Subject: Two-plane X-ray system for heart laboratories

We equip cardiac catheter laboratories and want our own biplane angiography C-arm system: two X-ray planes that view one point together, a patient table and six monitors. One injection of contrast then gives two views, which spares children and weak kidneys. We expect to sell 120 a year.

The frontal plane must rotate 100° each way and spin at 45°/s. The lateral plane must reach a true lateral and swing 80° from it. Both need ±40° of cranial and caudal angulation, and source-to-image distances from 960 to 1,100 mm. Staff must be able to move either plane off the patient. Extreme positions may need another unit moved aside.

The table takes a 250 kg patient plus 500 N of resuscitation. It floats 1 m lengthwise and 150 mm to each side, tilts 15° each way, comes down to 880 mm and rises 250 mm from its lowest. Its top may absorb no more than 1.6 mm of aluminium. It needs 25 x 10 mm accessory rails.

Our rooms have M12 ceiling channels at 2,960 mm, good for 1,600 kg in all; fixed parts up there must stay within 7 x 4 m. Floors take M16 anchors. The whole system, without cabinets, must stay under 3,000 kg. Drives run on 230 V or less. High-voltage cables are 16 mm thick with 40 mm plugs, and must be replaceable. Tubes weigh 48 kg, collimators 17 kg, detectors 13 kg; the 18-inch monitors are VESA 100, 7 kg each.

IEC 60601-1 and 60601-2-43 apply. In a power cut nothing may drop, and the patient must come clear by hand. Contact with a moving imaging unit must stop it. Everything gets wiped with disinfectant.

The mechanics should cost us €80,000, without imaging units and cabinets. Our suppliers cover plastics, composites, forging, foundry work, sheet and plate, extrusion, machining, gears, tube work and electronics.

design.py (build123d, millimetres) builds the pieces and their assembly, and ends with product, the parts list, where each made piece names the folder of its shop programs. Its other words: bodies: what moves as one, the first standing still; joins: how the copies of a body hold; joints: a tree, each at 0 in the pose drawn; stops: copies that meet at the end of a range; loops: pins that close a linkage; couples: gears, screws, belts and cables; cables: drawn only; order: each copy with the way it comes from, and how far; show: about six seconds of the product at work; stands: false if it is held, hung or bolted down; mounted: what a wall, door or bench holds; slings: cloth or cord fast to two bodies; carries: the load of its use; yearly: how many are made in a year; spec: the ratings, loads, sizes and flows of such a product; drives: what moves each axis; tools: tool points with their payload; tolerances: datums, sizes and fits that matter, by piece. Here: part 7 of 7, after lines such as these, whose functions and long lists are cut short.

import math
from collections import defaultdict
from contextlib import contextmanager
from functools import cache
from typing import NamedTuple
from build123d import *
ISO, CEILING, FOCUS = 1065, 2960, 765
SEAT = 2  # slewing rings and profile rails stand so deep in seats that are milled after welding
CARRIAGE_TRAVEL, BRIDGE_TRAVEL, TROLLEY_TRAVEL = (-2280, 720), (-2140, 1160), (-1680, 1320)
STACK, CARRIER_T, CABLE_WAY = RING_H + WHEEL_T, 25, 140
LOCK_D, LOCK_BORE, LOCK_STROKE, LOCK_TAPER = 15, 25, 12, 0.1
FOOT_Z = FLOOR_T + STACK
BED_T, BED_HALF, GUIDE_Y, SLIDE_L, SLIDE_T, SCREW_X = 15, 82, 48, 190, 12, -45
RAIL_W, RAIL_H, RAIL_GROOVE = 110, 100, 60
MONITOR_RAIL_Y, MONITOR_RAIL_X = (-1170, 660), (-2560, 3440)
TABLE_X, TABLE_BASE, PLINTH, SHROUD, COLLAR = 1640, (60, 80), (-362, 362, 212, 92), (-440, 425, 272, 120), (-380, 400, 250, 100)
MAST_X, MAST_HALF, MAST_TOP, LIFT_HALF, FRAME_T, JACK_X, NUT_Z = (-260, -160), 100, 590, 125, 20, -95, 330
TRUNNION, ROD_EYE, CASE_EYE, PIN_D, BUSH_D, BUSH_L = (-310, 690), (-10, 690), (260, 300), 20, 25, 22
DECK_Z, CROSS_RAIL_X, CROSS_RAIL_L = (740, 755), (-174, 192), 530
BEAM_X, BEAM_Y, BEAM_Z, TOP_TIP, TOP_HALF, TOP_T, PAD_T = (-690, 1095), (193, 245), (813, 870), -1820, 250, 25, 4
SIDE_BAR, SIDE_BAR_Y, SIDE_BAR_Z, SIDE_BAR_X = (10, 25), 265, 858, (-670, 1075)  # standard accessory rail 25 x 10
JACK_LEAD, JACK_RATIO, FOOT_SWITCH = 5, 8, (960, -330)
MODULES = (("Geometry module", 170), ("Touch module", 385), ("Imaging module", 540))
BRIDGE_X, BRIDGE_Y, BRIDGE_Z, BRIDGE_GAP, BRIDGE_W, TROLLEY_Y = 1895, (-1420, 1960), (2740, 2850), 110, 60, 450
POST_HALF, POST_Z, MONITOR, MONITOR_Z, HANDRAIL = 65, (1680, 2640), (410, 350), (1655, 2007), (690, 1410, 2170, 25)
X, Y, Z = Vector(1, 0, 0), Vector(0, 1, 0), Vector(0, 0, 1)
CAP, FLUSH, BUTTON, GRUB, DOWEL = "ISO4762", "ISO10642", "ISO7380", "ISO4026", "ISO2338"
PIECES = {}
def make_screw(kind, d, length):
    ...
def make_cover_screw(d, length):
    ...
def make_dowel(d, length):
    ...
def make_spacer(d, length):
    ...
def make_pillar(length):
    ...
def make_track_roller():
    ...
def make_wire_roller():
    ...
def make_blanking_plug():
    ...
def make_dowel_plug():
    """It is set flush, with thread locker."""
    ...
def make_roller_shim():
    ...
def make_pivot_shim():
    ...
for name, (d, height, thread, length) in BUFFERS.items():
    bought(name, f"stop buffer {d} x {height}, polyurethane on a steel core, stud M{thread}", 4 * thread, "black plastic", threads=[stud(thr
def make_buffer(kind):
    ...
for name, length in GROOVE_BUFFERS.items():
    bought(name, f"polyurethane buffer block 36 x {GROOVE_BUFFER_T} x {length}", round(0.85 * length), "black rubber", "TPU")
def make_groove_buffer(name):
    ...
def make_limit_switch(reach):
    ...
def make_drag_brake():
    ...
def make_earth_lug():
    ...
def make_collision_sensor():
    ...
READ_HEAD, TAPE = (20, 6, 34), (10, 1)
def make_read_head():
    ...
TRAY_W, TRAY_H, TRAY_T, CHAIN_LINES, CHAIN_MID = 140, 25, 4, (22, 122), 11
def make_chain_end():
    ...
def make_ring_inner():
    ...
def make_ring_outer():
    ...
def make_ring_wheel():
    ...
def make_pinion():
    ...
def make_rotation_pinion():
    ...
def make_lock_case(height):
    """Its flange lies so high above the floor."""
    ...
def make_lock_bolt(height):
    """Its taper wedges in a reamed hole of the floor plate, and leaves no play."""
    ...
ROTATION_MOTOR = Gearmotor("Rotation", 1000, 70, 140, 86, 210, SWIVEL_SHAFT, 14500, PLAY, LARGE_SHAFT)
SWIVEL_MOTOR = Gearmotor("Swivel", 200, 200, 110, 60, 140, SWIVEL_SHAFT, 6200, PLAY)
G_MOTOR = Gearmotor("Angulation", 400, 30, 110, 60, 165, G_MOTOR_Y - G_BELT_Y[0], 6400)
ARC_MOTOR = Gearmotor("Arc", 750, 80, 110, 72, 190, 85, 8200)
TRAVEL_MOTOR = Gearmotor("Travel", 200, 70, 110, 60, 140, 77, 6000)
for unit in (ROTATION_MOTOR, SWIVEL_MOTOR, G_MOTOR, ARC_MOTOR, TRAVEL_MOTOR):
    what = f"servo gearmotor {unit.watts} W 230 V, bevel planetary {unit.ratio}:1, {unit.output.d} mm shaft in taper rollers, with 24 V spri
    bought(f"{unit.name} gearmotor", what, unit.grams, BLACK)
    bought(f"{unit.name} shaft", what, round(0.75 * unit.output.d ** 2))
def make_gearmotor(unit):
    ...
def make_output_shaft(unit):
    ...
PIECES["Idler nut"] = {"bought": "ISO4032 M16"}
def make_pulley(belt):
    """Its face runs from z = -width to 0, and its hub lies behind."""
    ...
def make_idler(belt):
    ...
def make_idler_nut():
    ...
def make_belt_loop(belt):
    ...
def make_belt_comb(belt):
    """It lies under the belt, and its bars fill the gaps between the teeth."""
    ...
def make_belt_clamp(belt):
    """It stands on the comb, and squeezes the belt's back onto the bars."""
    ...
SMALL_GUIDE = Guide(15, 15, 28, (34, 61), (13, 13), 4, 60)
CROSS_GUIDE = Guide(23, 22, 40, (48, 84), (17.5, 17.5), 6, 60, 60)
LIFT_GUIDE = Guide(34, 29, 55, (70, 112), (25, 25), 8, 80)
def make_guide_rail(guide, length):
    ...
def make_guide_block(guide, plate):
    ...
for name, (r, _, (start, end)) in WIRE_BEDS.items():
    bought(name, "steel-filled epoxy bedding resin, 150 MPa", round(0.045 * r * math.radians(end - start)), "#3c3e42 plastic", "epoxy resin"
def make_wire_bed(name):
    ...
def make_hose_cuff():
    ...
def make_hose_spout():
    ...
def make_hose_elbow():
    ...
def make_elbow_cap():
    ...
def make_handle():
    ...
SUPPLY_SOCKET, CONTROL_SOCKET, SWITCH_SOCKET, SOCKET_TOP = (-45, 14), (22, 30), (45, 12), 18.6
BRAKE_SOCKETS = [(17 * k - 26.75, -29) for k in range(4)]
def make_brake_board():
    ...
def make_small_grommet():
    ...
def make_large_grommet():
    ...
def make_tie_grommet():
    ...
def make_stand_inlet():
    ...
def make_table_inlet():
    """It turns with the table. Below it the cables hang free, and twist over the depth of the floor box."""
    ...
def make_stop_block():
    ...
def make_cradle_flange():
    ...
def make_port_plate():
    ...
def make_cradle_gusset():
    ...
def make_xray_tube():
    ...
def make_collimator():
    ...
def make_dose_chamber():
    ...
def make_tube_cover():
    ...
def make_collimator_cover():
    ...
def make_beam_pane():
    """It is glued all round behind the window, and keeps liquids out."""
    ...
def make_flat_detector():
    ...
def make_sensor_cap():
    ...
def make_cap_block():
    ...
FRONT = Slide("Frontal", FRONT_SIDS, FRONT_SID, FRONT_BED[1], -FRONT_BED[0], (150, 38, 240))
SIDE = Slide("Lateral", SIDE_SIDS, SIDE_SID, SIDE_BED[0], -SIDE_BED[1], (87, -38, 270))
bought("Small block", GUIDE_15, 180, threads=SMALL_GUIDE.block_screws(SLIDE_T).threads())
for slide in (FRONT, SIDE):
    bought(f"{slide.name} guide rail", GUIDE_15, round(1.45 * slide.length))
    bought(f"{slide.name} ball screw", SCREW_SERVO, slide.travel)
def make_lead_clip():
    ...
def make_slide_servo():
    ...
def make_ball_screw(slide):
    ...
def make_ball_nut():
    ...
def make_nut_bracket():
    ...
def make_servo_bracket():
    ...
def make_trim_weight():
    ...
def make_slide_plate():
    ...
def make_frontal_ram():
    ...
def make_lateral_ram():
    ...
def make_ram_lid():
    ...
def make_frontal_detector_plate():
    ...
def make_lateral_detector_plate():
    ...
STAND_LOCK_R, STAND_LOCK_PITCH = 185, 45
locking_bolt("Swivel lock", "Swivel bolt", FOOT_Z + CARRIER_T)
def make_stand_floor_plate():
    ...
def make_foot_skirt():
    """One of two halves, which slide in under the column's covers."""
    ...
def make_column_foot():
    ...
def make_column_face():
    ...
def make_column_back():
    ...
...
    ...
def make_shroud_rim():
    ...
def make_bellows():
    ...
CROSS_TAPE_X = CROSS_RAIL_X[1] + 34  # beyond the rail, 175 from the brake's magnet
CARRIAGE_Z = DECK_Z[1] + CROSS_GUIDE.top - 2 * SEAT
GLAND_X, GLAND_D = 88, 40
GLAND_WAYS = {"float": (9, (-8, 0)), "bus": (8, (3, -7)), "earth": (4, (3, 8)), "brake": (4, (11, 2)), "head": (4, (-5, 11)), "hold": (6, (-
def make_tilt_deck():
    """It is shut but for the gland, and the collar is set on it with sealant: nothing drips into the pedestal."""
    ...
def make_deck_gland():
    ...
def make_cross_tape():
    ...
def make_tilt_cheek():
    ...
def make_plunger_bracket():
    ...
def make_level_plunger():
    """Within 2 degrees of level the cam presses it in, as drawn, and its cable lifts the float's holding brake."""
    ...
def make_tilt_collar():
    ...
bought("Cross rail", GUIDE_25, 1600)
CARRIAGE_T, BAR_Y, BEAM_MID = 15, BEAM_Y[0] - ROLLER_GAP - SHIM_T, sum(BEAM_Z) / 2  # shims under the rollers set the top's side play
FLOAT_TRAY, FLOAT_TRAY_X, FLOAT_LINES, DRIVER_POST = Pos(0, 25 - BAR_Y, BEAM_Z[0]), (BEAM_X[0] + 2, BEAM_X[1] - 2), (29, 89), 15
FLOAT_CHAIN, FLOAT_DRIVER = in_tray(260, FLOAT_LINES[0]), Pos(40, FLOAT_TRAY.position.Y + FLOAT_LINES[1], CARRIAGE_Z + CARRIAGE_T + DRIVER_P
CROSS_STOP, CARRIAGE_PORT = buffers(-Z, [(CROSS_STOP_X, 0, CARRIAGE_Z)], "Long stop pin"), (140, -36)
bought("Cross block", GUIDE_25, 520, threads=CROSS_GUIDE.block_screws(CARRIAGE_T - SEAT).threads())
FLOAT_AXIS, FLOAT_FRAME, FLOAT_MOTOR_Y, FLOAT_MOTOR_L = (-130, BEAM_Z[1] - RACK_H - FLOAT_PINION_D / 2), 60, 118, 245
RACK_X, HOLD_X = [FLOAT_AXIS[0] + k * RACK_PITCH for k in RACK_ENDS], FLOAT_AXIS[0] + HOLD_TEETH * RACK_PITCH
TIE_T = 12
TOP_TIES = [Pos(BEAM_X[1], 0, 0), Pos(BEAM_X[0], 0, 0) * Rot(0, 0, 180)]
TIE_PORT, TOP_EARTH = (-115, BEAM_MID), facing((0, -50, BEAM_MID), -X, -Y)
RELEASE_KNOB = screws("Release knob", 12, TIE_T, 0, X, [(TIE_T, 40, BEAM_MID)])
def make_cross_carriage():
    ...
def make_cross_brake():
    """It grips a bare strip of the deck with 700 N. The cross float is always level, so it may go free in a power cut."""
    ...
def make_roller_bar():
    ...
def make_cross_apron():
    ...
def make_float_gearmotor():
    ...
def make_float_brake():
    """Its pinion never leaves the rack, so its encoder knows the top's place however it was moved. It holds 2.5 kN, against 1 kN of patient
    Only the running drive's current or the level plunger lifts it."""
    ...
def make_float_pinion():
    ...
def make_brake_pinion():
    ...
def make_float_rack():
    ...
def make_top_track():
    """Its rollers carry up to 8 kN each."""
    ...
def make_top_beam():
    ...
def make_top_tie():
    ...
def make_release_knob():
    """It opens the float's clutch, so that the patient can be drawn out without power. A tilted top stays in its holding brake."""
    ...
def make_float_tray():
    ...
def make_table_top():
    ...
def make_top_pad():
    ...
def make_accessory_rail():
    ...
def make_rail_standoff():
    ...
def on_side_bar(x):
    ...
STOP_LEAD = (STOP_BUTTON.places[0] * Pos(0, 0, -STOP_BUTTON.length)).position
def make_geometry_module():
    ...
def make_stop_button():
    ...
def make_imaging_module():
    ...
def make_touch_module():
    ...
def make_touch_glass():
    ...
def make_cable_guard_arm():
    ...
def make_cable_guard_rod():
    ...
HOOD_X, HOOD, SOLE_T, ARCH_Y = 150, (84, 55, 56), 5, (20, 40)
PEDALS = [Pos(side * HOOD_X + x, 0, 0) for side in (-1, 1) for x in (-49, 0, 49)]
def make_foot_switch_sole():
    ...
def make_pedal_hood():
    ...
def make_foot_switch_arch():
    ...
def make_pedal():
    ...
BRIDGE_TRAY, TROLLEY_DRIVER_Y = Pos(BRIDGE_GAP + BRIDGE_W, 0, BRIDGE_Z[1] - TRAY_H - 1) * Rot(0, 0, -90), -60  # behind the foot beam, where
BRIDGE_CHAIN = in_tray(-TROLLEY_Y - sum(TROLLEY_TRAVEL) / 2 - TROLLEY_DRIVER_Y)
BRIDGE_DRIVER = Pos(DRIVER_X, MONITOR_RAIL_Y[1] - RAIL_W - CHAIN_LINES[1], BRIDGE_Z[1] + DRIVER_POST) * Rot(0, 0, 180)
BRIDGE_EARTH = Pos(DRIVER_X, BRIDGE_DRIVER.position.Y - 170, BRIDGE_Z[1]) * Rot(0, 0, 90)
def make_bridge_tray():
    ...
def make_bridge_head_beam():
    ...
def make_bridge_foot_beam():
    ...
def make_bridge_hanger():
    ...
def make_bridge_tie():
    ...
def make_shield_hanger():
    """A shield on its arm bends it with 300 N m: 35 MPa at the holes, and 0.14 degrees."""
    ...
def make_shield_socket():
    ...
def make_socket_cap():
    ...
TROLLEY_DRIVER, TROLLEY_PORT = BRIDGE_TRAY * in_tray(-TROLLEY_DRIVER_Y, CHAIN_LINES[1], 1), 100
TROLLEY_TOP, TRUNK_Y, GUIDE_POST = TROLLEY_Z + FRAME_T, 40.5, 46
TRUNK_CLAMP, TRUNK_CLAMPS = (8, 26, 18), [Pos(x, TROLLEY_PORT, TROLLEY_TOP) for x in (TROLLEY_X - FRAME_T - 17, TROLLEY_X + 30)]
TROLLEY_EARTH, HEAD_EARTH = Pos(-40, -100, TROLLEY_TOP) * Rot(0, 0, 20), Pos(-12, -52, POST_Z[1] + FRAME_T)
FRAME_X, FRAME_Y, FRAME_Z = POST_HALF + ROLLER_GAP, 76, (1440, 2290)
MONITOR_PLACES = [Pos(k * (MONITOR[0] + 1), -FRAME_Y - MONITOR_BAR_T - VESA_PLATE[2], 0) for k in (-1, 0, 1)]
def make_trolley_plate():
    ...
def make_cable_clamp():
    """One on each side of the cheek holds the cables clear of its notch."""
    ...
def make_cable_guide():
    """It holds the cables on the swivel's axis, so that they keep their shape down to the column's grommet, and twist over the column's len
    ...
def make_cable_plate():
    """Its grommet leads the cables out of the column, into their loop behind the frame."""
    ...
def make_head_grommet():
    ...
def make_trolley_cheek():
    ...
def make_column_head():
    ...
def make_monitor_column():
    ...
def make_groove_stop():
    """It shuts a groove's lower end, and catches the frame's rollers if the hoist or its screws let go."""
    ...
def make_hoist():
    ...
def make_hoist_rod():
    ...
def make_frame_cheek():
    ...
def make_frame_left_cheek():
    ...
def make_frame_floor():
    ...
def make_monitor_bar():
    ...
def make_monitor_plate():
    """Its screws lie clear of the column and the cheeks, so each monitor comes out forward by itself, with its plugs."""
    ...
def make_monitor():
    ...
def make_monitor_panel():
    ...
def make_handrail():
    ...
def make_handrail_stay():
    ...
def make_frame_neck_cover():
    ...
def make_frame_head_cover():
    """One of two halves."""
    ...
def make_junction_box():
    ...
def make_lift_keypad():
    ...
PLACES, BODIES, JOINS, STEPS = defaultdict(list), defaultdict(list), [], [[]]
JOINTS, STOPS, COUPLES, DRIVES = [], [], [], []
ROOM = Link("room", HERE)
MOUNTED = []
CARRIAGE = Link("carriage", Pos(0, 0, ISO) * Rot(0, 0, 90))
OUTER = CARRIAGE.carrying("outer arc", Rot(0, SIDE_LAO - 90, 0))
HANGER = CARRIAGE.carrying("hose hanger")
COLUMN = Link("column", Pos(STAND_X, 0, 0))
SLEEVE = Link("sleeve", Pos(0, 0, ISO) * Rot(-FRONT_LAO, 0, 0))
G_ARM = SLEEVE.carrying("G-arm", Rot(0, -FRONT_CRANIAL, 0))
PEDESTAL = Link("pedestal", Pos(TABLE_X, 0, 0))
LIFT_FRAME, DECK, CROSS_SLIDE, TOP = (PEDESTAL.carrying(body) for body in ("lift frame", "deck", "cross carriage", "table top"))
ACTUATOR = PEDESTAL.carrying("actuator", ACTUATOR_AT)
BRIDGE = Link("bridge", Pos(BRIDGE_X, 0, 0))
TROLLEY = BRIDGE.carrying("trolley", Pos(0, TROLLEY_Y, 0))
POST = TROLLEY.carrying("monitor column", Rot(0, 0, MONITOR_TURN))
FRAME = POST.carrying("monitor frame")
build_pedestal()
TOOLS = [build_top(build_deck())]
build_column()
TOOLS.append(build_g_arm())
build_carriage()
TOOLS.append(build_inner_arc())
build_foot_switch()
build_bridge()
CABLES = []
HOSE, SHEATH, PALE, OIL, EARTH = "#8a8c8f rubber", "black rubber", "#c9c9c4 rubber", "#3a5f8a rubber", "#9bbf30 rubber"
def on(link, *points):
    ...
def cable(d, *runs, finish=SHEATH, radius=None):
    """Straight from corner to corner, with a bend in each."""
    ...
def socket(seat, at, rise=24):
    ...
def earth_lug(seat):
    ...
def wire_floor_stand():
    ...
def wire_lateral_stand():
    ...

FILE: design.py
def wire_table():
    box, seat, z = PEDESTAL.carrying(ROOM.body), PEDESTAL.at(TABLE_BOARD), TABLE_BASE[1]
    rise = lambda x, y: on(PEDESTAL, (x, y, 0))  # below the floor the cables hang 500 free in their box, which takes the pivot's twist; that length is left out
    cable(12, rise(20, 5), on(PEDESTAL, (20, 5, z + 9), (60, 85, z + 10), (110, 92, z + 30), (150, 92, z + 56), (150, 31, z + 56)))
    cable(5, socket(seat, SUPPLY_SOCKET, 30), on(PEDESTAL, (52, -68, z + 48), (52, -62, z + 6), (30, -15, z + 6)), rise(30, -15)[::-1])
    cable(5, socket(seat, CONTROL_SOCKET, 36), on(PEDESTAL, (74, -50, z + 55), (74, -50, z + 6), (44, -2, z + 6)), rise(44, -2)[::-1])
    cable(5, rise(40, 20), on(PEDESTAL, (40, 20, z + 6)), earth_lug(PEDESTAL.at(TABLE_EARTH)), finish=EARTH)
    cable(4, socket(seat, BRAKE_SOCKETS[0], 16), on(PEDESTAL, (205, -111, z + 42), (200, -60, z + 4), (200, 165, z + 4)), on(PEDESTAL.at(LOCK_AT), (90, 0, 4), (50, 0, 40), (17, 0, 40)))
    cable(4, socket(seat, SWITCH_SOCKET, 50), on(PEDESTAL, (JACK_X, -70, z + 78), (JACK_X, -48, z + 78)))
    cable(4, socket(seat, BRAKE_SOCKETS[1], 56), on(PEDESTAL, (120, -38, z + 75)))
    cable(4, socket(seat, BRAKE_SOCKETS[2], 90), on(PEDESTAL, (60, -60, 215), (60, 92, 215), (-20, 92, 300), (40, 92, 380)), on(ACTUATOR, (-100, 76, 245), (-34, 76, 245)))
    cable(12, rise(-5, 25), on(PEDESTAL, (-5, 25, z - 5), (0, 75, z + 30), (0, 76, 190), (145, 76, 190), (145, 76, 290), (-28, 76, 290)), on(ACTUATOR, (-160, 76, 270), (-34, 76, 270)))
    x, y, _ = PIVOT_HEAD.position
    cable(4, rise(26, 32), on(PEDESTAL, (26, 32, z + 8), (x - 30, y - 18, z + 14), (x, y, z + 14), (x, y, TABLE_BASE[0])))
    slack = lambda u: on(PEDESTAL, *[(x, -80 - u, level) for x, level in ((180, 270), (180, 370), (-20, 370), (-20, 480), (170, 480), (170, 580))])  # for the whole lift and tilt together
    up = lambda u: rise(u, -30) + on(PEDESTAL, (u, -30, z - 5), (u, -70, z + 30)) + slack(u)
    under, level = CARRIAGE_Z - 10, FLOAT_DRIVER.position.Z + CHAIN_MID

    def across_deck(way):
        """Through the gland, and into a bight under the carriage that rolls with the cross float."""
        u, v = GLAND_WAYS[way][1]
        return on(DECK, (GLAND_X + u, v, DECK_Z[0] - 45), (GLAND_X + u, v, under), (GLAND_X + u, 120 - u, under)) + on(CROSS_SLIDE, (CARRIAGE_PORT[0] + 6 - u, 120 - u, under))

    def to_top(way):
        u, v = GLAND_WAYS[way][1]
        x, y = CARRIAGE_PORT[0] + 6 - u, CARRIAGE_PORT[1] + v
        return across_deck(way) + on(CROSS_SLIDE, (x, y, under), (x, y, level + 6))

    motor_end = FLOAT_AXIS[0] + FLOAT_FRAME / 2 + FLOAT_MOTOR_L - 15
    cable(9, up(12), to_top("float"), on(CROSS_SLIDE, (motor_end, 40, level + 6), (motor_end, FLOAT_MOTOR_Y - FLOAT_FRAME / 2 + 4, level + 6)))
    to_brake = lambda x, y: on(CROSS_SLIDE, (x, y, level + 6), (HOLD_X - FLOAT_FRAME / 2, y, level + 6))
    cable(6, up(27), to_top("hold"), to_brake(152, 120))
    x, y, tip = LEVEL_PLUNGER.places[0].position
    cable(5, on(DECK, (x + LEVEL_TAIL, y, tip), (-40, y, tip), (70, 50, tip - 20)), to_top("level"), to_brake(143, 70))  # the holding brake's Bowden cable
    cable(4, socket(seat, BRAKE_SOCKETS[3], 120), slack(20), across_deck("brake"), on(CROSS_SLIDE, (130, -50, under), (10, -50, under), (10, -24, under)))
    cable(4, up(-16), across_deck("head"), on(CROSS_SLIDE, (151, 104, under + 4), (CROSS_TAPE_X, 104, under + 4), (CROSS_TAPE_X, READ_HEAD[0], under + 4)))
    y0, y1 = (FLOAT_TRAY.position.Y + line for line in FLOAT_LINES)
    chain = lambda s: on(CROSS_SLIDE, (110, y1 - s, level), (-200 + s, y1 - s, level), (-200 + s, y0 + s, level - 2)) + on(TOP, (200, y0 + s, level - 4), (BEAM_X[1] - 130, y0 + s, level - 4))
    cable(4, up(-8), to_top("earth"), chain(7), on(TOP, (BEAM_X[1] - 50, TIE_PORT[0] + 10, BEAM_MID)), earth_lug(TOP.at(TOP_TIES[0] * TOP_EARTH)), finish=EARTH)
    knob = RELEASE_KNOB.places[0].position.Y
    cable(5, on(CROSS_SLIDE, (FLOAT_AXIS[0] + FLOAT_FRAME / 2, 30, level), (175, 30, level), (175, y1 - 2, level)), chain(2), on(TOP, (BEAM_X[1] - 70, knob, BEAM_MID), (BEAM_X[1], knob, BEAM_MID)))  # the clutch's Bowden cable
    end, inlet = BEAM_X[1] + TIE_T + 32, lambda x, u: on(TOP.at(on_side_bar(x)), (u, -4, -52), (u, -4, -24))
    cable(8, up(1), to_top("bus"), chain(-5), on(TOP, (BEAM_X[1] - 50, *TIE_PORT), (end, *TIE_PORT), (end, -SIDE_BAR_Y - 9, SIDE_BAR_Z - 52)), inlet(MODULES[-1][1], 12), finish=PALE)
    for (_, a), (_, b) in zip(MODULES, MODULES[1:]):
        cable(6, inlet(b, -11)[::-1], inlet(a, 11), finish=PALE)
    cable(4, inlet(MODULES[0][1], -12)[::-1], on(TOP.at(on_side_bar(MODULES[0][1])), (STOP_LEAD.X, STOP_LEAD.Y, -52), STOP_LEAD), finish=PALE)
    floor, y, level = ROOM.at(Pos(*FOOT_SWITCH, 0)), -PLINTH_PORT[0], PLINTH_PORT[1]
    cable(7, on(floor, (HOOD_X, 48, 20), (HOOD_X, 110, 20), (HOOD_X + 50, 190, 4)), on(box, (-480, 420, 4), (-80, 420, 4), (-80, 310, 4), (-440, 310, 4), (-440, y, 30)),  # slack for the pivot lies behind the plinth
          on(PEDESTAL, (PLINTH[0] - 35, y, level), (PLINTH[0] + 30, y, level), (-290, -172, level), (225, -172, level), (225, -25, level), (48, -18, level)), rise(48, -18)[::-1], finish=PALE)
    for a, b in zip(PEDALS, PEDALS[1:]):
        cable(5, on(floor.at(a), (8, 48, 20), (8, 74, 20)), on(floor.at(b), (-8, 74, 20), (-8, 48, 20)), finish=PALE)


def wire_monitors():
    rail_tray, bridge_tray, (near, far) = ROOM.at(Pos(MONITOR_RAIL_MID, MONITOR_RAIL_Y[1], CEILING - RAIL_H) * RAIL_TRAY), BRIDGE.at(BRIDGE_TRAY), CHAIN_LINES
    level, fixed, (x, y, z) = TRAY_T + CHAIN_MID, RAIL_CHAIN.position.X, BRIDGE_DRIVER.position + Z * CHAIN_MID
    bight, cross_bight = DRIVER_X + BRIDGE_TRAVEL[1] / 2 + 80, 70 - TROLLEY_Y - TROLLEY_DRIVER_Y - TROLLEY_TRAVEL[0] / 2
    end, deck, inlet = TROLLEY_DRIVER.position + Z * CHAIN_MID, TROLLEY_TOP + TRUNK_CLAMP[2] / 2, FRAME_Z[0] + 12
    along_rail = lambda s: (on(rail_tray, (fixed + 100 - s, near + s, RAIL_H), (fixed + 100 - s, near + s, level), (fixed - 40, near + s, level))
                            + on(BRIDGE, (bight - s, y + far - near - s, z), (bight - s, y + s, z), (x - 60 - s, y + s, z), (x - 60 - s, y - 90 - s, z)))
    along_bridge = lambda s, port: (on(bridge_tray, (BRIDGE_CHAIN.position.X - 40, near + s, level), (cross_bight - s, near + s, level), (cross_bight - s, far - s, level))
                                    + on(TROLLEY, end + (-s, -40, 0), end + (-s, 60, 0), end + (75 - s, port - end.Y, 0), (end.X + 75 - s, port, deck)))
    over_the_axis = lambda u, v: on(TROLLEY, (u, v, TROLLEY_TOP + 112), (u, v, TROLLEY_TOP + 28))
    loop = lambda u: on(POST, (u, TRUNK_Y, POST_Z[0] - 65), (u, 300, POST_Z[0] - 65)) + on(FRAME, (u, 300, inlet), (u, 70, inlet))  # slack for the lift, behind the frame
    cable(14, along_rail(-2), on(BRIDGE, (x + 52, y - 110, z)), along_bridge(-2, TROLLEY_PORT), on(TROLLEY, (-35, TROLLEY_PORT, deck), (-35, TROLLEY_PORT, TROLLEY_TOP + 112)),
          over_the_axis(0, 2), on(POST, (-3, TRUNK_Y, POST_Z[1] + FRAME_T + 22)), loop(-3), finish=PALE)
    bridge_lug, trolley_lug = earth_lug(BRIDGE.at(BRIDGE_EARTH)), earth_lug(TROLLEY.at(TROLLEY_EARTH))
    cable(4, along_rail(7.5), bridge_lug, finish=EARTH)
    cable(4, bridge_lug[::-1], on(BRIDGE, (x + 60, y - 120, z - 14)), along_bridge(7.5, TROLLEY_PORT - 10), on(TROLLEY, (40, TROLLEY_PORT - 10, deck), (40, -70, deck)), trolley_lug, finish=EARTH)
    cable(4, trolley_lug[::-1], on(TROLLEY, (10, -60, TROLLEY_TOP + 112)), over_the_axis(0, -7.5), earth_lug(POST.at(HEAD_EARTH)), finish=EARTH)
    cable(6, on(FRAME, (0, -70, FRAME_Z[0] + 40), (0, -100, FRAME_Z[0] + 40), (40, -100, 1570), (300, -95, 1570), (600, -60, 1570), (644, -60, 1570), (644, -96, 1570)))
    cable(6, loop(7.2)[::-1], on(POST, (7.2, TRUNK_Y, POST_Z[1] - 90), (7.2, 25, POST_Z[1] - 50)))
    back, low, high = MONITOR_PLACES[0].position.Y, *MONITOR_Z
    y, z = back - 15, FRAME_Z[0] + 25  # the middle monitors' leads rise in front of the bars, clear of the column, to sockets that face down
    cable(8, on(FRAME, (-20, -70, z), (-20, y, z), (-20, y, low - 60)))
    cable(8, on(FRAME, (-45, -70, z), (-45, y, z), (-85, y, low - 80), (-85, y, high - 180), (-20, y, high - 110), (-20, y, high - 60)))
    for row, level in enumerate(MONITOR_Z):
        for side in (-1, 1):
            x, y = side * (40 - 15 * row), 115 + 10 * row
            cable(8, on(FRAME, (x, 70, FRAME_Z[0] + 35), (x, y, FRAME_Z[0] + 35), (x, y, level), (side * MONITOR_PLACES[2].position.X, y, level), (side * MONITOR_PLACES[2].position.X, back, level)))


wire_floor_stand()
wire_lateral_stand()
wire_table()
wire_monitors()



SHOW = [
    {"move": {"frontal rotation": -48, "frontal angulation": -20, "lateral rotation": 19, "lateral angulation": -28, "table lift": 50, "monitor cross": 250, "monitor swivel": -12, "monitor lift": -150}, "seconds": 1.3},
    {"move": {"frontal angulation": -42, "frontal distance": -120, "lateral distance": -75, "table float": -250, "table cross": 50}, "seconds": 1},
    {"move": {"frontal rotation": -18, "frontal angulation": -20, "frontal distance": 0, "lateral distance": 70, "table cross": 0}, "seconds": 0.8},
    {"move": {"lateral travel": CARRIAGE_TRAVEL[0], "monitor travel": -200, "table tilt": -4}, "seconds": 1.2},
    {"move": {"frontal rotation": 82, "table tilt": 0}, "seconds": 0.9},
    {"move": {"frontal rotation": -118}, "seconds": 1.3},
    {"move": {"frontal rotation": -18, "table float": 400, "pivot lock": LOCK_STROKE, "swivel lock": LOCK_STROKE}, "seconds": 0.8},
    {"move": {"stand swivel": STAND_LOCK_PITCH, "table pivot": LOCK_PITCH, "table tilt": 8, "table lift": 0}, "seconds": 1},
    {"move": {"pivot lock": 0, "swivel lock": 0}, "seconds": 0.2},
]


if __name__ == "__main__":
    assembly = Compound(children=[
        *[at * make_table_floor_plate() for at in PLACES["Table floor plate"]],  # Table floor plate
        *[at * make_buffer("Stop pin") for at in PLACES["Stop pin"]],  # Stop pin
        *[at * make_ring_outer() for at in PLACES["Ring outer"]],  # Ring outer
        *[at * make_ring_inner() for at in PLACES["Ring inner"]],  # Ring inner
        *[at * make_pivot_tape() for at in PLACES["Pivot tape"]],  # Pivot tape
        *[at * make_table_base() for at in PLACES["Table base"]],  # Table base
        *[at * make_mast() for at in PLACES["Mast"]],  # Mast
        *[at * make_mast_rib() for at in PLACES["Mast rib"]],  # Mast rib
        *[at * make_table_inlet() for at in PLACES["Table inlet"]],  # Table inlet
        *[at * make_read_head() for at in PLACES["Read head"]],  # Read head
        *[at * make_lock_case(TABLE_BASE[1]) for at in PLACES["Pivot lock"]],  # Pivot lock
        *[at * make_lock_bolt(TABLE_BASE[1]) for at in PLACES["Lock bolt"]],  # Lock bolt
        *[at * make_earth_lug() for at in PLACES["Earth lug"]],  # Earth lug
        *[at * make_buffer("Buffer") for at in PLACES["Buffer"]],  # Buffer
        *[at * make_brake_board() for at in PLACES["Brake board"]],  # Brake board
        *[at * make_guide_rail(LIFT_GUIDE, MAST_RAIL_L) for at in PLACES["Large guide rail"]],  # Large guide rail
        *[at * make_lift_jack() for at in PLACES["Lift jack"]],  # Lift jack
        *[at * make_lift_screw() for at in PLACES["Lift screw"]],  # Lift screw
        *[at * make_lift_back() for at in PLACES["Lift back"]],  # Lift back
        *[at * make_nut_plate() for at in PLACES["Nut plate"]],  # Nut plate
        *[at * make_lift_tie() for at in PLACES["Lift tie"]],  # Lift tie
        *[at * make_lower_lug() for at in PLACES["Lower lug"]],  # Lower lug
        *[at * make_pivot_bush() for at in PLACES["Pivot bush"]],  # Pivot bush
        *[at * make_lift_side() for at in PLACES["Lift side"]],  # Lift side
        *[at * make_guide_block(LIFT_GUIDE, CARRIER_T - SEAT) for at in PLACES["Lift block"]],  # Lift block
        *[at * make_lift_nut() for at in PLACES["Lift nut"]],  # Lift nut
        *[at * make_stop_block() for at in PLACES["Stop block"]],  # Stop block
        *[at * make_tilt_actuator() for at in PLACES["Tilt actuator"]],  # Tilt actuator
        *[at * make_tilt_rod() for at in PLACES["Tilt rod"]],  # Tilt rod
        *[at * make_pivot_pin() for at in PLACES["Pivot pin"]],  # Pivot pin
        *[at * make_pin_washer() for at in PLACES["Pin washer"]],  # Pin washer
        *[at * make_pivot_shim() for at in PLACES["Pivot shim"]],  # Pivot shim
        *[at * make_plinth() for at in PLACES["Plinth"]],  # Plinth
        *[at * make_small_grommet() for at in PLACES["Small grommet"]],  # Small grommet
        *[at * make_tilt_deck() for at in PLACES["Tilt deck"]],  # Tilt deck
        *[at * make_upper_lug() for at in PLACES["Upper lug"]],  # Upper lug
        *[at * make_tilt_cheek() for at in PLACES["Tilt cheek"]],  # Tilt cheek
        *[at * make_plunger_bracket() for at in PLACES["Plunger bracket"]],  # Plunger bracket
        *[at * make_level_plunger() for at in PLACES["Level plunger"]],  # Level plunger
        *[at * make_deck_gland() for at in PLACES["Deck gland"]],  # Deck gland
        *[at * make_cross_tape() for at in PLACES["Cross tape"]],  # Cross tape
        *[at * make_shroud() for at in PLACES["Shroud"]],  # Shroud
        *[at * make_shroud_rim() for at in PLACES["Shroud rim"]],  # Shroud rim
        *[at * make_bellows() for at in PLACES["Bellows"]],  # Bellows
        *[at * make_tilt_collar() for at in PLACES["Tilt collar"]],  # Tilt collar
        *[at * make_guide_rail(CROSS_GUIDE, CROSS_RAIL_L) for at in PLACES["Cross rail"]],  # Cross rail
        *[at * make_guide_block(CROSS_GUIDE, CARRIAGE_T - SEAT) for at in PLACES["Cross block"]],  # Cross block
        *[at * make_cross_carriage() for at in PLACES["Cross carriage"]],  # Cross carriage
        *[at * make_roller_bar() for at in PLACES["Roller bar"]],  # Roller bar
        *[at * make_track_roller() for at in PLACES["Track roller"]],  # Track roller
        *[at * make_buffer("Long stop pin") for at in PLACES["Long stop pin"]],  # Long stop pin
        *[at * make_cross_brake() for at in PLACES["Cross brake"]],  # Cross brake
        *[at * make_cross_apron() for at in PLACES["Cross apron"]],  # Cross apron
        *[at * make_float_gearmotor() for at in PLACES["Float gearmotor"]],  # Float gearmotor
        *[at * make_float_pinion() for at in PLACES["Float pinion"]],  # Float pinion
        *[at * make_float_brake() for at in PLACES["Float brake"]],  # Float brake
        *[at * make_brake_pinion() for at in PLACES["Brake pinion"]],  # Brake pinion
        *[at * make_roller_shim() for at in PLACES["Roller shim"]],  # Roller shim
        *[at * make_chain_end() for at in PLACES["Chain end"]],  # Chain end
        *[at * make_top_beam() for at in PLACES["Top beam"]],  # Top beam
        *[at * make_top_track() for at in PLACES["Top track"]],  # Top track
        *[at * make_table_top() for at in PLACES["Table top"]],  # Table top
        *[at * make_float_rack() for at in PLACES["Float rack"]],  # Float rack
        *[at * make_float_tray() for at in PLACES["Float tray"]],  # Float tray
        *[at * make_top_tie() for at in PLACES["Top tie"]],  # Top tie
        *[at * make_tie_grommet() for at in PLACES["Tie grommet"]],  # Tie grommet
        *[at * make_release_knob() for at in PLACES["Release knob"]],  # Release knob
        *[at * make_top_pad() for at in PLACES["Top pad"]],  # Top pad
        *[at * make_rail_standoff() for at in PLACES["Rail standoff"]],  # Rail standoff
        *[at * make_accessory_rail() for at in PLACES["Accessory rail"]],  # Accessory rail
        *[at * make_geometry_module() for at in PLACES["Geometry module"]],  # Geometry module
        *[at * make_stop_button() for at in PLACES["Stop button"]],  # Stop button
        *[at * make_touch_module() for at in PLACES["Touch module"]],  # Touch module
        *[at * make_touch_glass() for at in PLACES["Touch glass"]],  # Touch glass
        *[at * make_imaging_module() for at in PLACES["Imaging module"]],  # Imaging module
        *[at * make_cable_guard_arm() for at in PLACES["Cable guard arm"]],  # Cable guard arm
        *[at * make_cable_guard_rod() for at in PLACES["Cable guard rod"]],  # Cable guard rod
        *[at * make_stand_floor_plate() for at in PLACES["Stand floor plate"]],  # Stand floor plate
        *[at * make_stand_inlet() for at in PLACES["Stand inlet"]],  # Stand inlet
        *[at * make_ring_wheel() for at in PLACES["Ring wheel"]],  # Ring wheel
        *[at * make_column_foot() for at in PLACES["Column foot"]],  # Column foot
        *[at * make_column_face() for at in PLACES["Column face"]],  # Column face
        *[at * make_column_side() for at in PLACES["Column side"]],  # Column side
        *[at * make_column_back() for at in PLACES["Column back"]],  # Column back
        *[at * make_lock_case(FOOT_Z + CARRIER_T) for at in PLACES["Swivel lock"]],  # Swivel lock
        *[at * make_lock_bolt(FOOT_Z + CARRIER_T) for at in PLACES["Swivel bolt"]],  # Swivel bolt
        *[at * make_gearmotor(SWIVEL_MOTOR) for at in PLACES["Swivel gearmotor"]],  # Swivel gearmotor
        *[at * make_output_shaft(SWIVEL_MOTOR) for at in PLACES["Swivel shaft"]],  # Swivel shaft
        *[at * make_pinion() for at in PLACES["Pinion"]],  # Pinion
        *[at * make_hub() for at in PLACES["Hub"]],  # Hub
        *[at * make_gearmotor(ROTATION_MOTOR) for at in PLACES["Rotation gearmotor"]],  # Rotation gearmotor
        *[at * make_output_shaft(ROTATION_MOTOR) for at in PLACES["Rotation shaft"]],  # Rotation shaft
        *[at * make_rotation_pinion() for at in PLACES["Rotation pinion"]],  # Rotation pinion
        *[at * make_cover_stay() for at in PLACES["Cover stay"]],  # Cover stay
        *[at * make_hose_elbow() for at in PLACES["Hose elbow"]],  # Hose elbow
        *[at * make_elbow_cap() for at in PLACES["Elbow cap"]],  # Elbow cap
        *[at * make_hose_spout() for at in PLACES["Hose spout"]],  # Hose spout
        *[at * make_elbow_filler() for at in PLACES["Elbow filler"]],  # Elbow filler
        *[at * make_column_back_cover() for at in PLACES["Column back cover"]],  # Column back cover
        *[at * make_column_far_cover() for at in PLACES["Column far cover"]],  # Column far cover
        *[at * make_column_front_cover() for at in PLACES["Column front cover"]],  # Column front cover
        *[at * make_foot_skirt() for at in PLACES["Foot skirt"]],  # Foot skirt
        *[at * make_sleeve_far_half() for at in PLACES["Sleeve far half"]],  # Sleeve far half
        *[at * make_idler(G_BELT) for at in PLACES["Angulation idler"]],  # Angulation idler
        *[at * make_idler_nut() for at in PLACES["Idler nut"]],  # Idler nut

        *[at * make_sleeve_near_half() for at in PLACES["Sleeve near half"]],  # Sleeve near half
        *[at * make_wire_roller() for at in PLACES["Wire roller"]],  # Wire roller
        *[at * make_limit_switch(G_SWITCH.length) for at in PLACES["Angulation switch"]],  # Angulation switch
        *[at * make_g_arc() for at in PLACES["G arc"]],  # G arc
        *[at * make_wire_bed("G inner bed") for at in PLACES["G inner bed"]],  # G inner bed
        *[at * make_g_inner_wire() for at in PLACES["G inner wire"]],  # G inner wire
        *[at * make_wire_bed("G outer bed") for at in PLACES["G outer bed"]],  # G outer bed
        *[at * make_g_outer_wire() for at in PLACES["G outer wire"]],  # G outer wire
        *[at * make_sensor_mat() for at in PLACES["Sensor mat"]],  # Sensor mat
        *[at * make_sensor_strip() for at in PLACES["Sensor strip"]],  # Sensor strip
        *[at * make_g_end_cap() for at in PLACES["G end cap"]],  # G end cap
        *[at * make_blanking_plug() for at in PLACES["Blanking plug"]],  # Blanking plug
        *[at * make_dowel_plug() for at in PLACES["Dowel plug"]],  # Dowel plug
        *[at * make_gearmotor(G_MOTOR) for at in PLACES["Angulation gearmotor"]],  # Angulation gearmotor
        *[at * make_output_shaft(G_MOTOR) for at in PLACES["Angulation shaft"]],  # Angulation shaft
        *[at * make_pulley(G_BELT) for at in PLACES["Angulation pulley"]],  # Angulation pulley
        *[at * make_belt_comb(G_BELT) for at in PLACES["Angulation comb"]],  # Angulation comb
        *[at * make_angulation_belt() for at in PLACES["Angulation belt"]],  # Angulation belt
        *[at * make_belt_loop(G_BELT) for at in PLACES["Angulation loop"]],  # Angulation loop
        *[at * make_belt_clamp(G_BELT) for at in PLACES["Angulation clamp"]],  # Angulation clamp
        *[at * make_motor_pod() for at in PLACES["Motor pod"]],  # Motor pod
        *[at * make_hose_cuff() for at in PLACES["Hose cuff"]],  # Hose cuff
        *[at * make_tube_arm() for at in PLACES["Tube arm"]],  # Tube arm
        *[at * make_arm_mat() for at in PLACES["Arm mat"]],  # Arm mat
        *[at * make_arm_strip() for at in PLACES["Arm strip"]],  # Arm strip
        *[at * make_frontal_splice() for at in PLACES["Frontal splice"]],  # Frontal splice
        *[at * make_cradle_flange() for at in PLACES["Cradle flange"]],  # Cradle flange
        *[at * make_port_plate() for at in PLACES["Port plate"]],  # Port plate
        *[at * make_cradle_gusset() for at in PLACES["Cradle gusset"]],  # Cradle gusset
        *[at * make_xray_tube() for at in PLACES["X-ray tube"]],  # X-ray tube
        *[at * make_collimator() for at in PLACES["Collimator"]],  # Collimator
        *[at * make_dose_chamber() for at in PLACES["Dose chamber"]],  # Dose chamber
        *[at * make_collision_sensor() for at in PLACES["Collision sensor"]],  # Collision sensor
        *[at * make_tube_cover() for at in PLACES["Tube cover"]],  # Tube cover
        *[at * make_collimator_cover() for at in PLACES["Collimator cover"]],  # Collimator cover
        *[at * make_beam_pane() for at in PLACES["Beam pane"]],  # Beam pane
        *[at * make_tube_arm_lid() for at in PLACES["Tube arm lid"]],  # Tube arm lid
        *[at * make_groove_buffer("Groove buffer") for at in PLACES["Groove buffer"]],  # Groove buffer
        *[at * make_frontal_bed() for at in PLACES["Frontal bed"]],  # Frontal bed
        *[at * make_guide_rail(SMALL_GUIDE, FRONT.length) for at in PLACES["Frontal guide rail"]],  # Frontal guide rail
        *[at * make_servo_bracket() for at in PLACES["Servo bracket"]],  # Servo bracket
        *[at * make_nut_bracket() for at in PLACES["Nut bracket"]],  # Nut bracket
        *[at * make_ball_nut() for at in PLACES["Ball nut"]],  # Ball nut
        *[at * make_slide_servo() for at in PLACES["Slide servo"]],  # Slide servo
        *[at * make_ball_screw(FRONT) for at in PLACES["Frontal ball screw"]],  # Frontal ball screw
        *[at * make_lead_clip() for at in PLACES["Lead clip"]],  # Lead clip
        *[at * make_way_end_angle() for at in PLACES["Way end angle"]],  # Way end angle
        *[at * make_slide_shoe() for at in PLACES["Slide shoe"]],  # Slide shoe
        *[at * make_slide_gusset() for at in PLACES["Slide gusset"]],  # Slide gusset
        *[at * make_trim_weight() for at in PLACES["Trim weight"]],  # Trim weight
        *[at * make_slide_plate() for at in PLACES["Slide plate"]],  # Slide plate
        *[at * make_guide_block(SMALL_GUIDE, SLIDE_T) for at in PLACES["Small block"]],  # Small block
        *[at * make_frontal_ram() for at in PLACES["Frontal ram"]],  # Frontal ram
        *[at * make_ram_lid() for at in PLACES["Ram lid"]],  # Ram lid
        *[at * make_frontal_detector_plate() for at in PLACES["Frontal detector plate"]],  # Frontal detector plate
        *[at * make_flat_detector() for at in PLACES["Flat detector"]],  # Flat detector
        *[at * make_sensor_cap() for at in PLACES["Sensor cap"]],  # Sensor cap
        *[at * make_cap_block() for at in PLACES["Cap block"]],  # Cap block
        *[at * make_way_end_plate() for at in PLACES["Way end plate"]],  # Way end plate
        *[at * make_way_cover("Lower way cover") for at in PLACES["Lower way cover"]],  # Lower way cover
        *[at * make_way_cover("Upper way cover") for at in PLACES["Upper way cover"]],  # Upper way cover
        *[at * make_slide_near_cover() for at in PLACES["Slide near cover"]],  # Slide near cover
        *[at * make_slide_far_cover() for at in PLACES["Slide far cover"]],  # Slide far cover
        *[at * make_handle() for at in PLACES["Handle"]],  # Handle
        *[at * make_carriage_rail() for at in PLACES["Carriage rail"]],  # Carriage rail
        *[at * make_running_strip() for at in PLACES["Running strip"]],  # Running strip
        *[at * make_carriage_deck() for at in PLACES["Carriage deck"]],  # Carriage deck
        *[at * make_arc_motor_plate() for at in PLACES["Arc motor plate"]],  # Arc motor plate
        *[at * make_motor_side_cheek() for at in PLACES["Motor-side cheek"]],  # Motor-side cheek
        *[at * make_board_side_cheek() for at in PLACES["Board-side cheek"]],  # Board-side cheek
        *[at * make_near_wheel_bar() for at in PLACES["Near wheel bar"]],  # Near wheel bar
        *[at * make_far_wheel_bar() for at in PLACES["Far wheel bar"]],  # Far wheel bar
        *[at * make_limit_switch(SIDE_SWITCH.length) for at in PLACES["Arc switch"]],  # Arc switch
        *[at * make_gearmotor(TRAVEL_MOTOR) for at in PLACES["Travel gearmotor"]],  # Travel gearmotor
        *[at * make_output_shaft(TRAVEL_MOTOR) for at in PLACES["Travel shaft"]],  # Travel shaft
        *[at * make_pulley(TRAVEL_BELT) for at in PLACES["Travel pulley"]],  # Travel pulley
        *[at * make_idler(TRAVEL_BELT) for at in PLACES["Travel idler"]],  # Travel idler
        *[at * make_gearmotor(ARC_MOTOR) for at in PLACES["Arc gearmotor"]],  # Arc gearmotor
        *[at * make_output_shaft(ARC_MOTOR) for at in PLACES["Arc shaft"]],  # Arc shaft
        *[at * make_pulley(ARC_BELT) for at in PLACES["Arc pulley"]],  # Arc pulley
        *[at * make_idler(ARC_BELT) for at in PLACES["Arc idler"]],  # Arc idler
        *[at * make_outer_arc() for at in PLACES["Outer arc"]],  # Outer arc
        *[at * make_wire_bed("Outer arc inner bed") for at in PLACES["Outer arc inner bed"]],  # Outer arc inner bed
        *[at * make_outer_arc_inner_wire() for at in PLACES["Outer arc inner wire"]],  # Outer arc inner wire
        *[at * make_wire_bed("Outer arc outer bed") for at in PLACES["Outer arc outer bed"]],  # Outer arc outer bed
        *[at * make_outer_arc_outer_wire() for at in PLACES["Outer arc outer wire"]],  # Outer arc outer wire
        *[at * make_belt_comb(ARC_BELT) for at in PLACES["Arc comb"]],  # Arc comb
        *[at * make_arc_belt() for at in PLACES["Arc belt"]],  # Arc belt
        *[at * make_belt_loop(ARC_BELT) for at in PLACES["Arc loop"]],  # Arc loop
        *[at * make_belt_clamp(ARC_BELT) for at in PLACES["Arc clamp"]],  # Arc clamp
        *[at * make_groove_buffer("Long groove buffer") for at in PLACES["Long groove buffer"]],  # Long groove buffer
        *[at * make_arc_catch() for at in PLACES["Arc catch"]],  # Arc catch
        *[at * make_outer_end_cap() for at in PLACES["Outer end cap"]],  # Outer end cap
        *[at * make_festoon_rod() for at in PLACES["Festoon rod"]],  # Festoon rod
        *[at * make_hose_balancer() for at in PLACES["Hose balancer"]],  # Hose balancer
        *[at * make_hose_hanger() for at in PLACES["Hose hanger"]],  # Hose hanger
        *[at * make_belt_comb(TRAVEL_BELT) for at in PLACES["Travel comb"]],  # Travel comb
        *[at * make_travel_belt() for at in PLACES["Travel belt"]],  # Travel belt
        *[at * make_belt_loop(TRAVEL_BELT) for at in PLACES["Travel loop"]],  # Travel loop
        *[at * make_belt_clamp(TRAVEL_BELT) for at in PLACES["Travel clamp"]],  # Travel clamp
        *[at * make_rail_stop() for at in PLACES["Rail stop"]],  # Rail stop
        *[at * make_carriage_head_cover() for at in PLACES["Carriage head cover"]],  # Carriage head cover
        *[at * make_carriage_foot_cover() for at in PLACES["Carriage foot cover"]],  # Carriage foot cover
        *[at * make_carriage_panel() for at in PLACES["Carriage panel"]],  # Carriage panel
        *[at * make_large_grommet() for at in PLACES["Large grommet"]],  # Large grommet
        *[at * make_hose_clamp() for at in PLACES["Hose clamp"]],  # Hose clamp
        *[at * make_saddle() for at in PLACES["Saddle"]],  # Saddle
        *[at * make_yoke_plate() for at in PLACES["Yoke plate"]],  # Yoke plate
        *[at * make_yoke_cheek() for at in PLACES["Yoke cheek"]],  # Yoke cheek
        *[at * make_hose_bracket() for at in PLACES["Hose bracket"]],  # Hose bracket
        *[at * make_inner_arc() for at in PLACES["Inner arc"]],  # Inner arc
        *[at * make_drum_collar() for at in PLACES["Drum collar"]],  # Drum collar
        *[at * make_drum_pan() for at in PLACES["Drum pan"]],  # Drum pan
        *[at * make_tube_leg() for at in PLACES["Tube leg"]],  # Tube leg
        *[at * make_lateral_splice() for at in PLACES["Lateral splice"]],  # Lateral splice
        *[at * make_tube_leg_lid() for at in PLACES["Tube leg lid"]],  # Tube leg lid
        *[at * make_lateral_bed() for at in PLACES["Lateral bed"]],  # Lateral bed
        *[at * make_guide_rail(SMALL_GUIDE, SIDE.length) for at in PLACES["Lateral guide rail"]],  # Lateral guide rail
        *[at * make_ball_screw(SIDE) for at in PLACES["Lateral ball screw"]],  # Lateral ball screw
        *[at * make_hanger_plate() for at in PLACES["Hanger plate"]],  # Hanger plate
        *[at * make_lateral_ram() for at in PLACES["Lateral ram"]],  # Lateral ram
        *[at * make_lateral_detector_plate() for at in PLACES["Lateral detector plate"]],  # Lateral detector plate
        *[at * make_detector_housing() for at in PLACES["Detector housing"]],  # Detector housing
        *[at * make_detector_tray() for at in PLACES["Detector tray"]],  # Detector tray
        *[at * make_foot_switch_arch() for at in PLACES["Foot switch arch"]],  # Foot switch arch
        *[at * make_pedal_hood() for at in PLACES["Pedal hood"]],  # Pedal hood
        *[at * make_foot_switch_sole() for at in PLACES["Foot switch sole"]],  # Foot switch sole
        *[at * make_pedal() for at in PLACES["Pedal"]],  # Pedal
        *[at * make_monitor_rail() for at in PLACES["Monitor rail"]],  # Monitor rail
        *[at * make_rail_tray() for at in PLACES["Rail tray"]],  # Rail tray
        *[at * make_trolley_plate() for at in PLACES["Trolley plate"]],  # Trolley plate
        *[at * make_trolley_cheek() for at in PLACES["Trolley cheek"]],  # Trolley cheek
        *[at * make_cable_clamp() for at in PLACES["Cable clamp"]],  # Cable clamp
        *[at * make_buffer("Slim buffer") for at in PLACES["Slim buffer"]],  # Slim buffer
        *[at * make_drag_brake() for at in PLACES["Drag brake"]],  # Drag brake
        *[at * make_cable_guide() for at in PLACES["Cable guide"]],  # Cable guide
        *[at * make_bridge_head_beam() for at in PLACES["Bridge head beam"]],  # Bridge head beam
        *[at * make_bridge_foot_beam() for at in PLACES["Bridge foot beam"]],  # Bridge foot beam
        *[at * make_bridge_tray() for at in PLACES["Bridge tray"]],  # Bridge tray
        *[at * make_bridge_tie() for at in PLACES["Bridge tie"]],  # Bridge tie
        *[at * make_bridge_hanger() for at in PLACES["Bridge hanger"]],  # Bridge hanger
        *[at * make_shield_hanger() for at in PLACES["Shield hanger"]],  # Shield hanger
        *[at * make_shield_socket() for at in PLACES["Shield socket"]],  # Shield socket
        *[at * make_socket_cap() for at in PLACES["Socket cap"]],  # Socket cap
        *[at * make_column_head() for at in PLACES["Column head"]],  # Column head
        *[at * make_head_grommet() for at in PLACES["Head grommet"]],  # Head grommet
        *[at * make_monitor_column() for at in PLACES["Monitor column"]],  # Monitor column
        *[at * make_hoist() for at in PLACES["Hoist"]],  # Hoist
        *[at * make_hoist_rod() for at in PLACES["Hoist rod"]],  # Hoist rod
        *[at * make_cable_plate() for at in PLACES["Cable plate"]],  # Cable plate
        *[at * make_frame_floor() for at in PLACES["Frame floor"]],  # Frame floor
        *[at * make_frame_cheek() for at in PLACES["Frame cheek"]],  # Frame cheek
        *[at * make_frame_left_cheek() for at in PLACES["Frame left cheek"]],  # Frame left cheek
        *[at * make_monitor_bar() for at in PLACES["Monitor bar"]],  # Monitor bar
        *[at * make_handrail_stay() for at in PLACES["Handrail stay"]],  # Handrail stay
        *[at * make_handrail() for at in PLACES["Handrail"]],  # Handrail
        *[at * make_lift_keypad() for at in PLACES["Lift keypad"]],  # Lift keypad
        *[at * make_monitor() for at in PLACES["Monitor"]],  # Monitor
        *[at * make_monitor_plate() for at in PLACES["Monitor plate"]],  # Monitor plate
        *[at * make_monitor_panel() for at in PLACES["Monitor panel"]],  # Monitor panel
        *[at * make_frame_neck_cover() for at in PLACES["Frame neck cover"]],  # Frame neck cover
        *[at * make_frame_head_cover() for at in PLACES["Frame head cover"]],  # Frame head cover
        *[at * make_groove_stop() for at in PLACES["Groove stop"]],  # Groove stop
        *[at * make_junction_box() for at in PLACES["Junction box"]],  # Junction box
        *[at * make_screw(BUTTON, 3, 6) for at in PLACES["Button screw M3x6"]],  # Button screw M3x6
        *[at * make_screw(BUTTON, 5, 12) for at in PLACES["Button screw M5x12"]],  # Button screw M5x12
        *[at * make_screw(BUTTON, 6, 12) for at in PLACES["Button screw M6x12"]],  # Button screw M6x12
        *[at * make_screw(BUTTON, 6, 40) for at in PLACES["Button screw M6x40"]],  # Button screw M6x40
        *[at * make_screw(CAP, 4, 20) for at in PLACES["Cap screw M4x20"]],  # Cap screw M4x20
        *[at * make_screw(CAP, 4, 25) for at in PLACES["Cap screw M4x25"]],  # Cap screw M4x25
        *[at * make_screw(CAP, 4, 30) for at in PLACES["Cap screw M4x30"]],  # Cap screw M4x30
        *[at * make_screw(CAP, 5, 8) for at in PLACES["Cap screw M5x8"]],  # Cap screw M5x8
        *[at * make_screw(CAP, 5, 12) for at in PLACES["Cap screw M5x12"]],  # Cap screw M5x12
        *[at * make_screw(CAP, 5, 20) for at in PLACES["Cap screw M5x20"]],  # Cap screw M5x20
        *[at * make_screw(CAP, 5, 25) for at in PLACES["Cap screw M5x25"]],  # Cap screw M5x25
        *[at * make_screw(CAP, 6, 12) for at in PLACES["Cap screw M6x12"]],  # Cap screw M6x12
        *[at * make_screw(CAP, 6, 14) for at in PLACES["Cap screw M6x14"]],  # Cap screw M6x14
        *[at * make_screw(CAP, 6, 20) for at in PLACES["Cap screw M6x20"]],  # Cap screw M6x20
        *[at * make_screw(CAP, 6, 25) for at in PLACES["Cap screw M6x25"]],  # Cap screw M6x25
        *[at * make_screw(CAP, 6, 30) for at in PLACES["Cap screw M6x30"]],  # Cap screw M6x30
        *[at * make_screw(CAP, 6, 35) for at in PLACES["Cap screw M6x35"]],  # Cap screw M6x35
        *[at * make_screw(CAP, 6, 40) for at in PLACES["Cap screw M6x40"]],  # Cap screw M6x40
        *[at * make_screw(CAP, 8, 20) for at in PLACES["Cap screw M8x20"]],  # Cap screw M8x20
        *[at * make_screw(CAP, 8, 25) for at in PLACES["Cap screw M8x25"]],  # Cap screw M8x25
        *[at * make_screw(CAP, 8, 30) for at in PLACES["Cap screw M8x30"]],  # Cap screw M8x30
        *[at * make_screw(CAP, 8, 35) for at in PLACES["Cap screw M8x35"]],  # Cap screw M8x35
        *[at * make_screw(CAP, 8, 40) for at in PLACES["Cap screw M8x40"]],  # Cap screw M8x40
        *[at * make_screw(CAP, 8, 45) for at in PLACES["Cap screw M8x45"]],  # Cap screw M8x45
        *[at * make_screw(CAP, 8, 120) for at in PLACES["Cap screw M8x120"]],  # Cap screw M8x120
        *[at * make_screw(CAP, 10, 25) for at in PLACES["Cap screw M10x25"]],  # Cap screw M10x25
        *[at * make_screw(CAP, 10, 30) for at in PLACES["Cap screw M10x30"]],  # Cap screw M10x30
        *[at * make_screw(CAP, 10, 40) for at in PLACES["Cap screw M10x40"]],  # Cap screw M10x40
        *[at * make_screw(CAP, 10, 45) for at in PLACES["Cap screw M10x45"]],  # Cap screw M10x45
        *[at * make_screw(CAP, 10, 60) for at in PLACES["Cap screw M10x60"]],  # Cap screw M10x60
        *[at * make_screw(CAP, 10, 90) for at in PLACES["Cap screw M10x90"]],  # Cap screw M10x90
        *[at * make_screw(CAP, 10, 130) for at in PLACES["Cap screw M10x130"]],  # Cap screw M10x130
        *[at * make_screw(CAP, 10, 150) for at in PLACES["Cap screw M10x150"]],  # Cap screw M10x150
        *[at * make_screw(CAP, 12, 30) for at in PLACES["Cap screw M12x30"]],  # Cap screw M12x30
        *[at * make_screw(CAP, 12, 60) for at in PLACES["Cap screw M12x60"]],  # Cap screw M12x60
        *[at * make_screw(FLUSH, 4, 10) for at in PLACES["Countersunk screw M4x10"]],  # Countersunk screw M4x10
        *[at * make_screw(FLUSH, 4, 12) for at in PLACES["Countersunk screw M4x12"]],  # Countersunk screw M4x12
        *[at * make_screw(FLUSH, 4, 14) for at in PLACES["Countersunk screw M4x14"]],  # Countersunk screw M4x14
        *[at * make_screw(FLUSH, 4, 16) for at in PLACES["Countersunk screw M4x16"]],  # Countersunk screw M4x16
        *[at * make_screw(FLUSH, 4, 25) for at in PLACES["Countersunk screw M4x25"]],  # Countersunk screw M4x25
        *[at * make_screw(FLUSH, 4, 30) for at in PLACES["Countersunk screw M4x30"]],  # Countersunk screw M4x30
        *[at * make_screw(FLUSH, 5, 14) for at in PLACES["Countersunk screw M5x14"]],  # Countersunk screw M5x14
        *[at * make_screw(FLUSH, 5, 16) for at in PLACES["Countersunk screw M5x16"]],  # Countersunk screw M5x16
        *[at * make_screw(FLUSH, 5, 25) for at in PLACES["Countersunk screw M5x25"]],  # Countersunk screw M5x25
        *[at * make_screw(FLUSH, 5, 30) for at in PLACES["Countersunk screw M5x30"]],  # Countersunk screw M5x30
        *[at * make_screw(FLUSH, 6, 20) for at in PLACES["Countersunk screw M6x20"]],  # Countersunk screw M6x20
        *[at * make_screw(FLUSH, 6, 25) for at in PLACES["Countersunk screw M6x25"]],  # Countersunk screw M6x25
        *[at * make_screw(FLUSH, 6, 30) for at in PLACES["Countersunk screw M6x30"]],  # Countersunk screw M6x30
        *[at * make_screw(FLUSH, 6, 35) for at in PLACES["Countersunk screw M6x35"]],  # Countersunk screw M6x35
        *[at * make_screw(FLUSH, 8, 20) for at in PLACES["Countersunk screw M8x20"]],  # Countersunk screw M8x20
        *[at * make_screw(FLUSH, 8, 25) for at in PLACES["Countersunk screw M8x25"]],  # Countersunk screw M8x25
        *[at * make_screw(FLUSH, 8, 30) for at in PLACES["Countersunk screw M8x30"]],  # Countersunk screw M8x30
        *[at * make_screw(FLUSH, 8, 35) for at in PLACES["Countersunk screw M8x35"]],  # Countersunk screw M8x35
        *[at * make_screw(FLUSH, 8, 40) for at in PLACES["Countersunk screw M8x40"]],  # Countersunk screw M8x40
        *[at * make_screw(FLUSH, 10, 40) for at in PLACES["Countersunk screw M10x40"]],  # Countersunk screw M10x40
        *[at * make_screw(FLUSH, 10, 45) for at in PLACES["Countersunk screw M10x45"]],  # Countersunk screw M10x45
        *[at * make_screw(FLUSH, 10, 50) for at in PLACES["Countersunk screw M10x50"]],  # Countersunk screw M10x50
        *[at * make_screw(FLUSH, 10, 80) for at in PLACES["Countersunk screw M10x80"]],  # Countersunk screw M10x80
        *[at * make_screw(FLUSH, 12, 55) for at in PLACES["Countersunk screw M12x55"]],  # Countersunk screw M12x55
        *[at * make_cover_screw(5, 12) for at in PLACES["Cover screw M5x12"]],  # Cover screw M5x12
        *[at * make_cover_screw(5, 13) for at in PLACES["Cover screw M5x13"]],  # Cover screw M5x13
        *[at * make_cover_screw(5, 16) for at in PLACES["Cover screw M5x16"]],  # Cover screw M5x16
        *[at * make_cover_screw(6, 14) for at in PLACES["Cover screw M6x14"]],  # Cover screw M6x14
        *[at * make_cover_screw(6, 14.1) for at in PLACES["Cover screw M6x14.1"]],  # Cover screw M6x14.1
        *[at * make_cover_screw(6, 15.5) for at in PLACES["Cover screw M6x15.5"]],  # Cover screw M6x15.5
        *[at * make_cover_screw(6, 17) for at in PLACES["Cover screw M6x17"]],  # Cover screw M6x17
        *[at * make_cover_screw(6, 23) for at in PLACES["Cover screw M6x23"]],  # Cover screw M6x23
        *[at * make_dowel(8, 24) for at in PLACES["Dowel 8x24"]],  # Dowel 8x24
        *[at * make_dowel(10, 30) for at in PLACES["Dowel 10x30"]],  # Dowel 10x30
        *[at * make_dowel(12, 30) for at in PLACES["Dowel 12x30"]],  # Dowel 12x30
        *[at * make_pillar(101) for at in PLACES["Pillar M10x101"]],  # Pillar M10x101
        *[at * make_pillar(201) for at in PLACES["Pillar M10x201"]],  # Pillar M10x201
        *[at * make_screw(GRUB, 6, 8) for at in PLACES["Set screw M6x8"]],  # Set screw M6x8
        *[at * make_screw(GRUB, 6, 10) for at in PLACES["Set screw M6x10"]],  # Set screw M6x10
        *[at * make_screw(GRUB, 6, 12) for at in PLACES["Set screw M6x12"]],  # Set screw M6x12
        *[at * make_screw(GRUB, 8, 10) for at in PLACES["Set screw M8x10"]],  # Set screw M8x10
        *[at * make_spacer(3, 10) for at in PLACES["Spacer M3x10"]],  # Spacer M3x10
        *[at * make_spacer(5, 15) for at in PLACES["Spacer M5x15"]],  # Spacer M5x15
        *[at * make_spacer(5, 53) for at in PLACES["Spacer M5x53"]],  # Spacer M5x53
        *[at * make_spacer(5, 87) for at in PLACES["Spacer M5x87"]],  # Spacer M5x87
        *[at * make_spacer(5, 109) for at in PLACES["Spacer M5x109"]],  # Spacer M5x109
        *[at * make_spacer(5, 150) for at in PLACES["Spacer M5x150"]],  # Spacer M5x150
        *[at * make_spacer(6, 24) for at in PLACES["Spacer M6x24"]],  # Spacer M6x24
        *[at * make_spacer(6, 26) for at in PLACES["Spacer M6x26"]],  # Spacer M6x26
        *[at * make_spacer(6, 46) for at in PLACES["Spacer M6x46"]],  # Spacer M6x46
        *[at * make_spacer(6, 61) for at in PLACES["Spacer M6x61"]],  # Spacer M6x61
        *[at * make_spacer(6, 71) for at in PLACES["Spacer M6x71"]],  # Spacer M6x71
        *[at * make_spacer(6, 116) for at in PLACES["Spacer M6x116"]],  # Spacer M6x116
        *[at * make_spacer(6, 120) for at in PLACES["Spacer M6x120"]],  # Spacer M6x120
        *[at * make_spacer(6, 125.5) for at in PLACES["Spacer M6x125.5"]],  # Spacer M6x125.5
        *[at * make_spacer(6, 188) for at in PLACES["Spacer M6x188"]],  # Spacer M6x188
    ])

product = {
    "name": "Biplane angiography system",
    "yearly": 120,
    "pieces": {name: PIECES[name] for name in PLACES},
    "bodies": dict(BODIES),
    "joins": JOINS,
    "joints": JOINTS,
    "stops": STOPS,
    "loops": [{"between": ["deck", "actuator rod"], "at": DECK.point(ROD_EYE[0], 0, ROD_EYE[1]), "axis": [0, 1, 0]}],
    "slings": [["Bellows-1", LIFT_FRAME.body, DECK.body], *[[f"{name}-1", G_ARM.body, "frontal detector"] for name in WAY_COVERS]],
    "couples": COUPLES,
    "drives": DRIVES,
    "tools": TOOLS,
    "cables": CABLES,
    "order": STEPS[0],
    "show": SHOW,
    "carries": [{"on": ["Table top-1"], "newtons": 2950}],  # a patient of 250 kg, and 500 N of resuscitation
    "stands": False,
    "mounted": MOUNTED,
    "tolerances": {"together": [["Sleeve far half", "Sleeve near half"], ["G arc", "Frontal splice"], ["Inner arc", "Lateral splice"]]},
    "spec": {"grams": 2700000, "volts": 230},
}
